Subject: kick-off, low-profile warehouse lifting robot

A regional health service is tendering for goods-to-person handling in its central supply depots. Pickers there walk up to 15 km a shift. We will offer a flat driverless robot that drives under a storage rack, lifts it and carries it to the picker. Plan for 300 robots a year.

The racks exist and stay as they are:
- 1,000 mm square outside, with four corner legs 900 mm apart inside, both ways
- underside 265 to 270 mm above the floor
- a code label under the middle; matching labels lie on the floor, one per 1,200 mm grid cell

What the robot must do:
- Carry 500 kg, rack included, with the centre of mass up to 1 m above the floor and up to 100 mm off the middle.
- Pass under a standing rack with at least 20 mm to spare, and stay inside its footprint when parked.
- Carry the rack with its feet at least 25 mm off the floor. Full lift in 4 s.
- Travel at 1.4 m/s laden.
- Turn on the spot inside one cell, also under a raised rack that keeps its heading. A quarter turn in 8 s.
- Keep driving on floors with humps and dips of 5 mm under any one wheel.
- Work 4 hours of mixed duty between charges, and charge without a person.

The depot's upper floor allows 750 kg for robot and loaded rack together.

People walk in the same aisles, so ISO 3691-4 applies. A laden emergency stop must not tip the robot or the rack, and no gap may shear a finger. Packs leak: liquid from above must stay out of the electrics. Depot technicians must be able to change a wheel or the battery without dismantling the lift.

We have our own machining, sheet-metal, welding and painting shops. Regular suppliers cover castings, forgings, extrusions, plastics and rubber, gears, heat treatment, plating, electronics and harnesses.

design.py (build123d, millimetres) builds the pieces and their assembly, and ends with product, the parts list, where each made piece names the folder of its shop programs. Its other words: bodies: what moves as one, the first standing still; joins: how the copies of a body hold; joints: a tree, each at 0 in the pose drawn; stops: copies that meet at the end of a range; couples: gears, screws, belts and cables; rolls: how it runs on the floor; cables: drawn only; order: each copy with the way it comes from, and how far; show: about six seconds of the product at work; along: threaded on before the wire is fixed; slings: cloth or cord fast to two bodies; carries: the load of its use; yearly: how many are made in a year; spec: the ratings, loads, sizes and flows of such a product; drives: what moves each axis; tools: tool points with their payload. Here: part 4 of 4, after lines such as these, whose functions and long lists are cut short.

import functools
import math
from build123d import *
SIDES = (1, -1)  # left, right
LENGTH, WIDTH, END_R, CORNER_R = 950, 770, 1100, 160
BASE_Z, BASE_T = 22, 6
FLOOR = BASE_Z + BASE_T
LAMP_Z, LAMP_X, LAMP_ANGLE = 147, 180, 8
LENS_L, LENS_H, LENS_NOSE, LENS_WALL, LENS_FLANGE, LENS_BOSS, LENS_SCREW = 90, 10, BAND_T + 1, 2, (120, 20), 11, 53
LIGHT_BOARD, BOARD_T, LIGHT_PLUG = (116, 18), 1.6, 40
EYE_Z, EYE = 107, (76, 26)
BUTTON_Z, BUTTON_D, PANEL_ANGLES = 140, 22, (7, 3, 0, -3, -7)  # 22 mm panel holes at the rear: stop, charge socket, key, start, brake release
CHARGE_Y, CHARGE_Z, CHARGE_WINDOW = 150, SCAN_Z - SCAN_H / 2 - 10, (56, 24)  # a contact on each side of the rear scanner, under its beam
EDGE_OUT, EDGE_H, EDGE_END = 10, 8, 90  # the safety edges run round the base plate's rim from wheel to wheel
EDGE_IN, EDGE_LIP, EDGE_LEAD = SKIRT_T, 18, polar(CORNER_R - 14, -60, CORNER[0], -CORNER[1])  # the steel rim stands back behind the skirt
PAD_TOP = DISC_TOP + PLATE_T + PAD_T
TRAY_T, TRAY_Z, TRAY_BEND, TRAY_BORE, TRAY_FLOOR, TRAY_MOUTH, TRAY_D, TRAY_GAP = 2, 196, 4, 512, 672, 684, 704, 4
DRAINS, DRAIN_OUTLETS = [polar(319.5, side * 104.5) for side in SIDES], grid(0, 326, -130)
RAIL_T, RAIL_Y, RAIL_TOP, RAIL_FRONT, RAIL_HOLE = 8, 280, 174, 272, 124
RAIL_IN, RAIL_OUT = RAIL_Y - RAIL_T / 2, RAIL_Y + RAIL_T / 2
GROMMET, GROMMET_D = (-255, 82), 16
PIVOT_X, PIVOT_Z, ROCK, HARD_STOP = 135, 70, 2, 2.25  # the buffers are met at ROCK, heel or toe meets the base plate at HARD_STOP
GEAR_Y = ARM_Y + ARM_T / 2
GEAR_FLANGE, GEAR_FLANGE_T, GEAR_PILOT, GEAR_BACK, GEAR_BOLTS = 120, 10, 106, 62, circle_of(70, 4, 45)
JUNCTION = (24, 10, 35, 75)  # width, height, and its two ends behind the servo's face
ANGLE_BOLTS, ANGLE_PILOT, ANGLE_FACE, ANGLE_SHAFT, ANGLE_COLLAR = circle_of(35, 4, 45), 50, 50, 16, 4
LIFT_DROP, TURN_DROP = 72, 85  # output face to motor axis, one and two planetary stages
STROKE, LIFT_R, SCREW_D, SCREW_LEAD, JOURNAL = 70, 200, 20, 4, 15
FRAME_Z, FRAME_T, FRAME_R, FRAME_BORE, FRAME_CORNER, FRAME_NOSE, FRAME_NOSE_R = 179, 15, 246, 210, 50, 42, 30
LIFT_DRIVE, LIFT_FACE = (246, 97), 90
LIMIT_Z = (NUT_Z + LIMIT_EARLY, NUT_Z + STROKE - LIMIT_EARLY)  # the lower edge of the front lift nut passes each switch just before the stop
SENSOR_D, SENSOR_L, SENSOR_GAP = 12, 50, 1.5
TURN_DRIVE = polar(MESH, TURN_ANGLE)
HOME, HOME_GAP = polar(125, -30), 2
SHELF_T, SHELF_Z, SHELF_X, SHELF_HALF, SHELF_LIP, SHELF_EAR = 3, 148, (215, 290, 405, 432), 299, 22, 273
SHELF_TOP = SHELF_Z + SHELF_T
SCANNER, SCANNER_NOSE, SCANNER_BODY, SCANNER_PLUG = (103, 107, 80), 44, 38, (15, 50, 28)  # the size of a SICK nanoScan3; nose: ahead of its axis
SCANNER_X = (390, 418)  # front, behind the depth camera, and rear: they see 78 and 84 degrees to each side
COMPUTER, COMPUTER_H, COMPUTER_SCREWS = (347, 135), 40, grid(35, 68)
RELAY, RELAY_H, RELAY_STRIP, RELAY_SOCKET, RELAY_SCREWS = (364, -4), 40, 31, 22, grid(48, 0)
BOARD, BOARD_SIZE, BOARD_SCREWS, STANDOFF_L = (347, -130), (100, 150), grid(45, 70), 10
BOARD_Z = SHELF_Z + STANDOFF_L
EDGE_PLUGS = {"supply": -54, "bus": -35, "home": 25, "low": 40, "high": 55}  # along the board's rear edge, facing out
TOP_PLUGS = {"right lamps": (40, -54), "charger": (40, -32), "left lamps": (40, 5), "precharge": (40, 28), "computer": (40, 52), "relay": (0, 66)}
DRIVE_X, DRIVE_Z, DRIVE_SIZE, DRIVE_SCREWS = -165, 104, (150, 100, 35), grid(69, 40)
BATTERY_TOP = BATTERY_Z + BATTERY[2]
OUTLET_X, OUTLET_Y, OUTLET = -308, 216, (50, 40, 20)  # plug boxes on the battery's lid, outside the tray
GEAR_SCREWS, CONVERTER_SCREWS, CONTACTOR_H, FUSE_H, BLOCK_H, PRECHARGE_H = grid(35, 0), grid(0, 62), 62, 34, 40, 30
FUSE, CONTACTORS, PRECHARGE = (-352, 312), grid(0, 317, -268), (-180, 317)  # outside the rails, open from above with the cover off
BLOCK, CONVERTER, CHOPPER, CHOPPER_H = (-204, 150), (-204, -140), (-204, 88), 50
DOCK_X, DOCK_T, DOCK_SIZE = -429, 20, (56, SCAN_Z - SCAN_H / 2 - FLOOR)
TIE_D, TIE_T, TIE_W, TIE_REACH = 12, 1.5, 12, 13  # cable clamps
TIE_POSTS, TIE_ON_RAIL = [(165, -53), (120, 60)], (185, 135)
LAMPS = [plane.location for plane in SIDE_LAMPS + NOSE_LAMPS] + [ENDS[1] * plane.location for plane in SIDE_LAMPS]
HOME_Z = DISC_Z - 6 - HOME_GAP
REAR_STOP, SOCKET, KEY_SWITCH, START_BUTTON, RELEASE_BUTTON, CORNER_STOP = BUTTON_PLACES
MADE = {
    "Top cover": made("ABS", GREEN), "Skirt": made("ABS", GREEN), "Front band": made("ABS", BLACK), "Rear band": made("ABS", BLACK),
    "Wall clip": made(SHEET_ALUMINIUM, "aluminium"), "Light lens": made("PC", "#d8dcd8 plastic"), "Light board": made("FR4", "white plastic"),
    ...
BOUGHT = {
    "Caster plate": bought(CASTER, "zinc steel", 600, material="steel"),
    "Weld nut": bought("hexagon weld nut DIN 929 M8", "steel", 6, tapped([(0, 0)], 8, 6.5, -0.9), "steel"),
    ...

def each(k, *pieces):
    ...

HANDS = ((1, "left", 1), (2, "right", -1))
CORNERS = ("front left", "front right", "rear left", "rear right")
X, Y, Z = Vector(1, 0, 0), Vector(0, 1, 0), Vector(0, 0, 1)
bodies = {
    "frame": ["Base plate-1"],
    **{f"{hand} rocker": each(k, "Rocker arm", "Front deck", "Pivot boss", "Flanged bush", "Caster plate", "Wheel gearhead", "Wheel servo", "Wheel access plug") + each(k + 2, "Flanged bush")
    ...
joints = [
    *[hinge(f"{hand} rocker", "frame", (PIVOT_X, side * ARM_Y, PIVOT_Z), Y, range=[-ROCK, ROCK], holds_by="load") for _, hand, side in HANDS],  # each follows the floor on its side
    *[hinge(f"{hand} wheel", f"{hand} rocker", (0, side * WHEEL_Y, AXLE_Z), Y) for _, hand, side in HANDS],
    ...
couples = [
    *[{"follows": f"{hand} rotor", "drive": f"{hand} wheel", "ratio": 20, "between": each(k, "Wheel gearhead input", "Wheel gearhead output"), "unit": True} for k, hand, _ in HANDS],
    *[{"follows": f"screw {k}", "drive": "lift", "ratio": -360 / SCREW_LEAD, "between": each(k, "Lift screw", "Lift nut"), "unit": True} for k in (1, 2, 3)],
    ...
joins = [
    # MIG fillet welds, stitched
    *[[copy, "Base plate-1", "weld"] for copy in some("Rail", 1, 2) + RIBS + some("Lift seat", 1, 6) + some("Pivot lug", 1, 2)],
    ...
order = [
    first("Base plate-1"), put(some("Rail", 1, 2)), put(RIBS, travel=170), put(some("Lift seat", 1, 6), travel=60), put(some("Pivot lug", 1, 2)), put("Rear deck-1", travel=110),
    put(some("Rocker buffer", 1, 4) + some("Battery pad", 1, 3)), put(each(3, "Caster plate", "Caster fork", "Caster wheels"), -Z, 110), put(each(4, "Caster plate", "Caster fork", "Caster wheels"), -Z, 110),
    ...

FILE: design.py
def lead(diameter, colour, *corners):
    """A cable along straight runs, with bends of over three diameters at the corners. A corner is (x, y, z), with its body if that isn't the frame."""
    points, owners = [Vector(*corner[:3]) for corner in corners], [corner[3] if len(corner) > 3 else "frame" for corner in corners]
    ways = [(b - a).normalized() for a, b in zip(points, points[1:])]
    way = [(owners[0], points[0], ways[0])]
    for owner, point, before, after in zip(owners[1:], points[1:], ways, ways[1:]):
        setback = 3.3 * diameter * math.tan(math.radians(before.get_angle(after)) / 2)
        way += [(owner, point - before * setback, before), (owner, point + after * setback, after)]
    way.append((owners[-1], points[-1], ways[-1]))
    return {"d": diameter, "finish": f"{colour} plastic", "through": [[owner, [round(v, 1) for v in point], [round(v, 3) for v in heading]] for owner, point, heading in way]}


def from_edge(plug, x):
    """Out of a plug at the board's rear edge, to a corner at x."""
    return [(reach, BOARD[1] + EDGE_PLUGS[plug], BOARD_Z + 5) for reach in (BOARD[0] - BOARD_SIZE[0] / 2, x)]


def from_top(plug, z):
    """Out of a plug on the board, up to a corner at z."""
    return [(BOARD[0] + TOP_PLUGS[plug][0], BOARD[1] + TOP_PLUGS[plug][1], height) for height in (BOARD_Z + BOARD_T + 7, z)]


def from_relay(x, side, z=208):
    """Out of the safety relay's left or right terminal strip, up to a corner at z."""
    return [(x, RELAY[1] + side * RELAY_STRIP, height) for height in (SHELF_TOP + RELAY_H, z)]


def into_lane(x, y, row):
    """From over the shelf down into a lane of a duct."""
    return [(x, y, row + 18), (200, y, row)]


def into_drive(x, y, row):
    """From a lane down into the plug on top of a servo drive; an outer lane first crosses the rail."""
    plug = math.copysign(RAIL_IN - 16, y)
    return [(x, y, row), *([(x, plug, row)] if abs(y) > RAIL_Y else []), (x, plug, DRIVE_TOP)]


def from_lamp(k, way, reach):
    return [tuple((LAMPS[k] * Pos(way * LIGHT_PLUG, 0, -LENS_BOSS - BOARD_T - depth)).position) for depth in (6, 6 + reach)]

def terminal(place, x, y, reach=0):
    """On the side of a panel control's body, and reach further out."""
    return tuple((place * Pos(x * (10 + reach), y * (10 + reach), -25)).position)


(BAY_X, BAY_Y), STUD = CONTACTORS[0], 13
OUTLET_Z, OUTLET_FRONT, OUTLET_BACK, OUTLET_SIDE = BATTERY_TOP + OUTLET[2] / 2, OUTLET_X + OUTLET[0] / 2, OUTLET_X - OUTLET[0] / 2, OUTLET_Y + OUTLET[1] / 2
FUSE_TOP, BLOCK_TOP, CONTACTOR_TOP, PRECHARGE_TOP, STUD_Z = FLOOR + FUSE_H, FLOOR + BLOCK_H, FLOOR + CONTACTOR_H, FLOOR + PRECHARGE_H, GROMMET[1]
DRIVE_TOP, DRIVE_FACE, DRIVE_PLUG_Z, DRIVE_END = DRIVE_Z + DRIVE_SIZE[1] / 2 + 8, RAIL_IN - DRIVE_SIZE[2] - 8, DRIVE_Z + 38, DRIVE_X + DRIVE_SIZE[0] / 2 - 2
LANES, LOW_ROW, HIGH_ROW = [RAIL_Y + y for y in (-19, -11, 9, 14.5, 20)], RAIL_TOP + 5.5, RAIL_TOP + 13.5
WHEEL_BOX, LIFT_BOX, LIFT_BOX_Z = GEAR_Y - GEAR_BACK - JUNCTION[2], LIFT_DRIVE[1] + ANGLE_FACE + JUNCTION[3], LIFT_FACE + LIFT_DROP - 35
TURN_BOX_X, TURN_BOX_Z = TURN_DRIVE[0] - 35, FRAME_Z - TURN_DROP - JUNCTION[0] / 2
COMPUTER_SIDE, COMPUTER_BACK, COMPUTER_FRONT = COMPUTER[1] - 67, COMPUTER[0] - 53, COMPUTER[0] + 53
RELAY_BACK, RELAY_Z, SCANNER_Z = RELAY[0] - 47, SHELF_TOP + 20, FLOOR + SCANNER_BODY / 2
FRONT_PLUG, REAR_PLUG = (way * (x + SCANNER_NOSE - SCANNER[0] - SCANNER_PLUG[0] / 2) for way, x in zip(SIDES, SCANNER_X))
TIE_Z, TURN_TIE_X, TURN_TIE_Y = SHELF_Z + TIE_T + TIE_D / 2, TIE_ON_RAIL[0] + TIE_REACH, TIE_T + TIE_D / 2 - RAIL_IN
RED, BLUE, ORANGE, GREY, YELLOW, DARK = "#c0281e", "#1f4fa8", "#e0701a", "#85888c", "#d9b514", "#1a1a1a"

# Supply rails and what hangs on them
# The key switch turns the battery's protection board, and with it every rail, on and off.
# 51.2 V, 45 A rated, 60 A fuse: battery - fuse - main contactor - distribution block - both servo drives (10 mm2; 2 x 6 mm2 to each drive).
# The precharge relay and its 22 ohm lie across the main contactor, which closes only once the drives report 90 % of the battery's voltage.
# The brake chopper hangs on the distribution block, on the drives' side of the contactor. From 60 V it burns what the battery can't take:
# a laden stop gives 825 J and 1.5 kW at first, against its 1.6 kW for 2 s.
# 58 V, 30 A charging: rear contacts - sleeves - lugs under the nuts - charge contactor - the battery's fused charge inlet (6 mm2).
# The panel's charge socket goes straight to that inlet, and wakes a flat battery. Lugs and plugs are left undrawn
# 24 V, 6 A: the battery's fused auxiliary outlet - converter - the drives' logic and brakes, and the control board, which feeds computer,
# safety relay with both scanners, precharge relay, charge contactor, sounder, lamps and switches. No contactor lies in this rail.
# 5 V 0.5 A and 3.3 V 0.2 A: regulators on the control board. The computer feeds both code cameras and the depth camera through their data leads.
# Left drive: left wheel servo and lift servo. Right drive: right wheel servo and turn servo. Each servo has an orange lead for its phases and brake
# (20 A rated, 60 A peak on the wheels; 11 A and 33 A on the others) and a grey one for its encoder; the drives switch the brakes.
# Each wheel's encoder has a second, yellow lead: its safe sin/cos output goes straight to the safety relay's speed monitor.
# Stop circuit (yellow leads, black ones on scanners and edges; none of it crosses the control board).
# Both stop buttons, both scanners and both safety edges have inputs of their own on the safety relay.
# It has two pulse-tested torque-off channels to each drive, switches both ends of the main contactor's coil, and reads its mirror contact.
# On a trip the drives brake on their motors at 1.4 m/s2; after 1.2 s the relay takes the torque off, and the brakes close at rest.
# A scanner trip clears by itself. A stop button or an edge also drops the contactor, only after those 1.2 s, and needs the start button.
# The relay selects the scanners' fields from the two safe encoders alone, by direction and speed; CAN only reports. Warning fields slow the robot first.
# The narrow field between a rack's legs, and reversing, are allowed up to 0.3 m/s; above a limit, or if an encoder fails, the relay trips.
# No scanner sees the flanks, so it holds turns on the spot to 15 deg/s, with the sounder on: a flank then closes on a foot at 75 mm/s at most,
# and the laden robot stops 8 mm after its edge is touched, which stands 10 before the skirt and 14 before the steel.
# It stands 4 before the plates of the wheel guards, which close half as fast, but only 1 before their screw heads, which can press 2 mm into a shoe.
# With the torque off, the release button opens the wheel brakes while it is held.
# The three inductive switches end on the control board: they report down, up and home; the absolute encoder ends the lift's travel,
# and the drive limits its force to the peak rating.
cables = [
    lead(7, RED, (OUTLET_X - 13, OUTLET_SIDE, OUTLET_Z), (OUTLET_X - 30, FUSE[1], OUTLET_Z), (FUSE[0] - STUD, FUSE[1], 110), (FUSE[0] - STUD, FUSE[1], FUSE_TOP)),
    lead(7, RED, (FUSE[0] + STUD, FUSE[1], FUSE_TOP), (FUSE[0] + STUD + 8, FUSE[1], STUD_Z), (BAY_X - 25, BAY_Y, STUD_Z)),
    lead(7, RED, (GROMMET[0], BAY_Y - 15, STUD_Z), (GROMMET[0], 250, STUD_Z), (BLOCK[0] - 18, 200, 52), (BLOCK[0] - 18, BLOCK[1] + 15, 52)),
    lead(7, BLUE, (OUTLET_X + 13, OUTLET_SIDE, OUTLET_Z), (OUTLET_X + 15, 264, OUTLET_Z), (-248, 256, 160), (-228, 205, 140), (-216, BLOCK[1], 105), (-216, BLOCK[1], BLOCK_TOP)),
    lead(9, DARK, (-184, BLOCK[1] + 8, BLOCK_TOP), (-184, BLOCK[1] + 8, DRIVE_PLUG_Z), (DRIVE_X, DRIVE_FACE, DRIVE_PLUG_Z)),
    lead(9, DARK, (-184, BLOCK[1] - 8, BLOCK_TOP), (DRIVE_X + 5, 120, DRIVE_PLUG_Z), (DRIVE_X + 5, -DRIVE_FACE, DRIVE_PLUG_Z)),
    lead(6, DARK, (BLOCK[0], BLOCK[1] - 8, BLOCK_TOP), (BLOCK[0], BLOCK[1] - 8, 100), (CHOPPER[0], CHOPPER[1] + 14, 100), (CHOPPER[0], CHOPPER[1] + 14, FLOOR + CHOPPER_H)),
    lead(4, RED, (PRECHARGE[0] - 18, BAY_Y, PRECHARGE_TOP), (PRECHARGE[0] - 18, BAY_Y, STUD_Z), (BAY_X + 25, BAY_Y, STUD_Z)),
    # charging
    lead(5, RED, (DOCK_X + 4, 4 - CHARGE_Y, CHARGE_Z), (DOCK_X + 4, -100, 52), (GROMMET[0] - 8, -100, 52), (GROMMET[0], -235, STUD_Z), (GROMMET[0], 15 - BAY_Y, STUD_Z)),
    lead(5, BLUE, (DOCK_X + 4, CHARGE_Y - 4, CHARGE_Z), (DOCK_X + 4, 100, 52), (-266, 100, 52), (-266, BLOCK[1], 52), (BLOCK[0] - 29, BLOCK[1], 52)),
    lead(5, RED, (BAY_X - STUD, -BAY_Y, CONTACTOR_TOP), (BAY_X - STUD, -BAY_Y, OUTLET_Z), (OUTLET_X - 13, -OUTLET_SIDE, OUTLET_Z)),
    lead(5, DARK, terminal(SOCKET, 0, 1), (-438, -58, OUTLET_Z), (-405, -OUTLET_Y - 8, OUTLET_Z), (OUTLET_BACK, -OUTLET_Y - 8, OUTLET_Z)),
    lead(4, DARK, terminal(KEY_SWITCH, 0, 1), (-440, 0, OUTLET_Z), (-392, 8 - OUTLET_Y, OUTLET_Z), (OUTLET_BACK, 8 - OUTLET_Y, OUTLET_Z)),
    # 24 V: battery to converter, converter to control board and to the right drive
    lead(5, DARK, (OUTLET_X + 9, -OUTLET_SIDE, OUTLET_Z), (OUTLET_X + 9, -256, OUTLET_Z), (-248, -252, 160), (-223, -205, 145), (-223, CONVERTER[1] + 42, 110), (-214, CONVERTER[1] + 42, BLOCK_TOP)),
    lead(5, DARK, *from_edge("supply", 279), (279, -LANES[2], LOW_ROW), (-210, -LANES[2], LOW_ROW), (-210, CONVERTER[1] - 42, LOW_ROW), (-210, CONVERTER[1] - 42, BLOCK_TOP)),
    lead(5, DARK, (-195, CONVERTER[1] - 42, BLOCK_TOP), (-195, CONVERTER[1] - 42, DRIVE_PLUG_Z), (DRIVE_X - 9, -DRIVE_FACE, DRIVE_PLUG_Z)),
    # bus: control board, right drive, left drive (with its 24 V), battery
    lead(5, GREY, *from_edge("bus", 274), (274, -LANES[0], HIGH_ROW), *into_drive(-118, -LANES[0], HIGH_ROW)),
    lead(5, GREY, (-233, 30 - RAIL_IN, 128), (-233, RAIL_IN - 30, 128)),
    lead(4, GREY, (OUTLET_FRONT, -231, OUTLET_Z), (-270, -240, OUTLET_Z), (-250, -256, 196), (-216, -254, 182), (-216, -254, DRIVE_TOP)),
    # servos
    *[lead(d, colour, (x, side * WHEEL_BOX, 146, f"{hand} rocker"), (x, side * y, 148, f"{hand} rocker"), (-54, side * y, 148, f"{hand} rocker"), (-66, side * y, 100), (DRIVE_END, side * y, 86))
      for _, hand, side in HANDS for d, colour, x, y in ((8, ORANGE, -6, 251), (5, GREY, 6, 263))],
    *[lead(d, colour, (LIFT_DRIVE[0] + x, LIFT_BOX, LIFT_BOX_Z), (LIFT_DRIVE[0] + x, y, LIFT_BOX_Z), (185, y, LIFT_BOX_Z), (130, y, HIGH_ROW), *into_drive(end, y, HIGH_ROW))
      for d, colour, x, y, end in ((7, ORANGE, -6, LANES[0], -128), (5, GREY, 6, LANES[1], -155))],
    *[lead(d, colour, (TURN_BOX_X, y, TURN_BOX_Z, "lift"), (TURN_BOX_X, y, low, "lift"), (x, TURN_TIE_Y, low), (x, TURN_TIE_Y, 150), (x, -LANES[1], row),
           *into_drive(end, -LANES[1], row))
      for d, colour, y, low, x, row, end in ((7, ORANGE, -172, 45, TURN_TIE_X + 2.5, HIGH_ROW, -160), (5, GREY, -192, 56, TURN_TIE_X - 3.5, LOW_ROW, -135))],
    # safety relay: supply and bus, torque off, main contactor, scanners, the wheels' safe encoders, front edge, front stop, and the rear panel with the rear edge
    lead(4, DARK, *from_top("relay", 205), *from_relay(340, -1, 205)[::-1]),
    *[lead(4, YELLOW, *from_relay(x, side), *into_lane(x, side * LANES[2], HIGH_ROW), *into_drive(-188, side * LANES[2], HIGH_ROW)) for side, x in ((1, 345), (-1, 354))],
    lead(4, YELLOW, *from_relay(353, 1), *into_lane(353, LANES[2], LOW_ROW), (-225, LANES[2], LOW_ROW), (BAY_X, LANES[2], 160), (BAY_X, BAY_Y, CONTACTOR_TOP)),
    lead(5, DARK, (RELAY_BACK, 10, RELAY_Z), (282, 10, RELAY_Z), (282, 10, SCANNER_Z), (FRONT_PLUG - SCANNER_PLUG[0] / 2, 10, SCANNER_Z)),
    lead(5, DARK, *from_relay(362, -1), *into_lane(362, -LANES[3], HIGH_ROW), (-415, -LANES[3], HIGH_ROW), (-415, -LANES[3], 93), (-415, -66, 93),
         (REAR_PLUG, -66, 93), (REAR_PLUG, -66, SCANNER_Z), (REAR_PLUG, -SCANNER_PLUG[1] / 2, SCANNER_Z)),
    *[lead(4, YELLOW, (0, side * (WHEEL_BOX - 40), 145, f"{hand} rocker"), (0, side * 140, 152, f"{hand} rocker"), (80, y, TIE_Z + 6), (110, y, TIE_Z + 3.8), (tie + 15, y, TIE_Z + 3.8),
           (225, y, 165), (280, end, RELAY_Z), (RELAY_BACK, end, RELAY_Z)) for (_, hand, side), (tie, _), y, end in zip(HANDS, TIE_POSTS[::-1], (47, -40), (24, -26))],
    lead(3, DARK, *from_relay(384, -1, 214), (408, -130, 214), (408, -285, 204), (*EDGE_LEAD, 200), (*EDGE_LEAD, BASE_Z)),
    lead(4, YELLOW, *from_relay(396, 1), (408, 270, 204), terminal(CORNER_STOP, 0, 1, 40), terminal(CORNER_STOP, 0, 1)),
    lead(5, YELLOW, *from_relay(361, 1), *into_lane(361, LANES[3], HIGH_ROW), (-402, LANES[3], HIGH_ROW), (-433, 248, HIGH_ROW), terminal(RELEASE_BUTTON, 0, 1, 36), terminal(RELEASE_BUTTON, 0, 1)),
    lead(5, YELLOW, terminal(RELEASE_BUTTON, 1, 0), terminal(START_BUTTON, -1, 0)),
    lead(4, YELLOW, terminal(START_BUTTON, 0, -1), terminal(START_BUTTON, 0, -1, 16), terminal(REAR_STOP, 0, -1, 16), terminal(REAR_STOP, 0, -1)),
    lead(3, DARK, terminal(RELEASE_BUTTON, -1, 0), (-434, 200, BUTTON_Z), (-424, 262, 160), (-400, 310, 160), (-EDGE_LEAD[0], -EDGE_LEAD[1], 160), (-EDGE_LEAD[0], -EDGE_LEAD[1], BASE_Z)),
    # coils that the control board switches
    lead(3.5, DARK, *from_top("precharge", 218), (370, -60, 218), (370, 200, 216), *into_lane(370, LANES[3], LOW_ROW), (PRECHARGE[0] + 18, LANES[3], LOW_ROW), (PRECHARGE[0] + 18, BAY_Y, PRECHARGE_TOP)),
    lead(3.5, DARK, *from_top("charger", 197), (370, -225, 197), *into_lane(370, -LANES[3], LOW_ROW), (BAY_X + 8, -LANES[3], LOW_ROW), (BAY_X + 8, -BAY_Y, CONTACTOR_TOP)),
    # switches, cameras, computer and antennas
    lead(3.5, GREY, *from_edge("high", 284), (284, -36.2, 163), (190, -36.2, TIE_Z), (102, -36.2, TIE_Z), (102, 0, LIMIT_Z[1]), (118, 0, LIMIT_Z[1])),
    lead(3.5, GREY, *from_edge("low", 279), (279, -40, 163), (190, -40, TIE_Z), (140, -40, TIE_Z), (102, -40, 120), (102, 0, LIMIT_Z[0]), (118, 0, LIMIT_Z[0])),
    lead(3.5, GREY, *from_edge("home", 274), (274, -43.8, 163), (190, -43.8, TIE_Z), (140, -43.8, TIE_Z), (140, -46, 100), (*HOME, 100, "lift"), (*HOME, HOME_Z - SENSOR_L, "lift")),
    lead(4.5, BLUE, (0, 27, 164), (0, 44.5, 164), (90, 44.5, TIE_Z), (150, 44.5, TIE_Z), (340, 44.5, 166), (340, COMPUTER_SIDE, 168)),
    lead(4.5, BLUE, (0, 27, 120), (0, 49.5, 120), (85, 49.5, TIE_Z), (150, 49.5, TIE_Z), (330, 51, 172), (330, COMPUTER_SIDE, 172)),
    lead(4, DARK, *from_top("computer", 182), (421, -60, 182), (421, 120, 182), (421, 150, 166), (COMPUTER_FRONT, 150, 166)),
    lead(4, DARK, (450, 45, EYE_Z), (450, 74, EYE_Z), (450, 74, 171), (428, 92, 171), (428, 165, 171), (COMPUTER_FRONT, 165, 171)),
    lead(2.5, DARK, (312.5, 245, 156), (283, 245, 156), (283, 175, 169), (COMPUTER_BACK, 175, 169)),
    lead(2.5, DARK, (312.5, -245, 156), (292, -245, 153), (292, 60, 153), (283, 90, 158), (283, 160, 169), (COMPUTER_BACK, 160, 169)),
    # lamps: on each side a chain from the nose to the rear
    *[chain for hand, side, (nose, front, rear) in (("left", 1, (2, 0, 5)), ("right", -1, (3, 1, 4))) for chain in (
        lead(4, DARK, *from_top(f"{hand} lamps", 194), (414, -90 if side > 0 else -165, 194), (414, side * 106, 194), *from_lamp(nose, -side, 22)[::-1]),
        lead(4, DARK, *from_lamp(nose, side, 16), (412, side * 280, 176), (385, side * 310, 176), (300, side * 320, 160), (262, side * 341, LAMP_Z), *from_lamp(front, -side, 17)[::-1]),
        lead(4, DARK, *from_lamp(front, side, 20), (LAMP_X - LIGHT_PLUG, side * 328, HIGH_ROW), (LAMP_X - LIGHT_PLUG, side * LANES[4], HIGH_ROW),
             (LIGHT_PLUG - LAMP_X, side * LANES[4], HIGH_ROW), (LIGHT_PLUG - LAMP_X, side * 328, HIGH_ROW), *from_lamp(rear, -side, 20)[::-1]))],
]

product = {
    "name": "Low-profile rack-lifting warehouse robot",
    "yearly": 300,
    "pieces": {**{name: {"folder": name.lower().replace(" ", "_"), **piece} for name, piece in MADE.items()}, **BOUGHT},
    "bodies": bodies,
    "joins": joins,
    "joints": joints,
    "couples": couples,
    "stops": [
        {"joint": "lift", "at": 0, "between": ["Lift frame-1", "Flanged bush-8"]}, {"joint": "lift", "at": STROKE, "between": ["Stop washer-1", "Flanged bush-5"]},
        *[{"joint": f"{hand} rocker", "at": way * ROCK, "between": [f"Rocker arm-{k}", f"Rocker buffer-{k + n}"]} for k, hand, _ in HANDS for way, n in ((1, 0), (-1, 2))],
    ],
    "slings": [["Bellows-1", "frame", "lift"]],
    "drives": [
        *[{"joint": f"{hand} wheel", "by": each(k, "Wheel servo", "Wheel servo rotor"), "rated": 45, "peak": 100, "speed": 900, "brake": True} for k, hand, _ in HANDS],
        {"joint": "lift", "by": each(1, "Small servo", "Small servo rotor"), "rated": 6500, "peak": 8000, "speed": 20, "brake": True},
        {"joint": "turntable", "by": each(2, "Small servo", "Small servo rotor"), "rated": 120, "peak": 240, "speed": 60, "brake": True},
    ],
    "tools": [{"on": "Load disc-1", "at": [0, 0, PAD_TOP], "payload_kg": 500}],
    "carries": [{"on": ["Ring pad-1"], "newtons": 4905}],
    "rolls": {"along": list(X), "wheels": [[f"{hand} wheel", f"Wheel tread-{k}"] for k, hand, _ in HANDS]
              + [[f"{name} caster", f"Caster wheels-{k}"] for k, name in enumerate(CORNERS, 1)]},
    "cables": cables,
    "order": order,
    "show": [
        {"move": {"roll": 500}, "seconds": 1}, {"move": {"lift": STROKE}, "seconds": 3.5}, {"move": {"turntable": 90}, "seconds": 1.5},
        {"move": {"roll": 1000}, "seconds": 1}, {"move": {"lift": 0}, "seconds": 3.5},
    ],
    "spec": {"size": [None, WIDTH + 2 * EDGE_OUT, PAD_TOP], "grams": 150000, "volts": 51.2, "watts": 2400,
             "flows": [{"of": "water", "bar": 0, "in": [*drain, TRAY_Z], "out": [*outlet, BASE_Z + 2], "bore": 6} for drain, outlet in zip(DRAINS, DRAIN_OUTLETS)]},
}
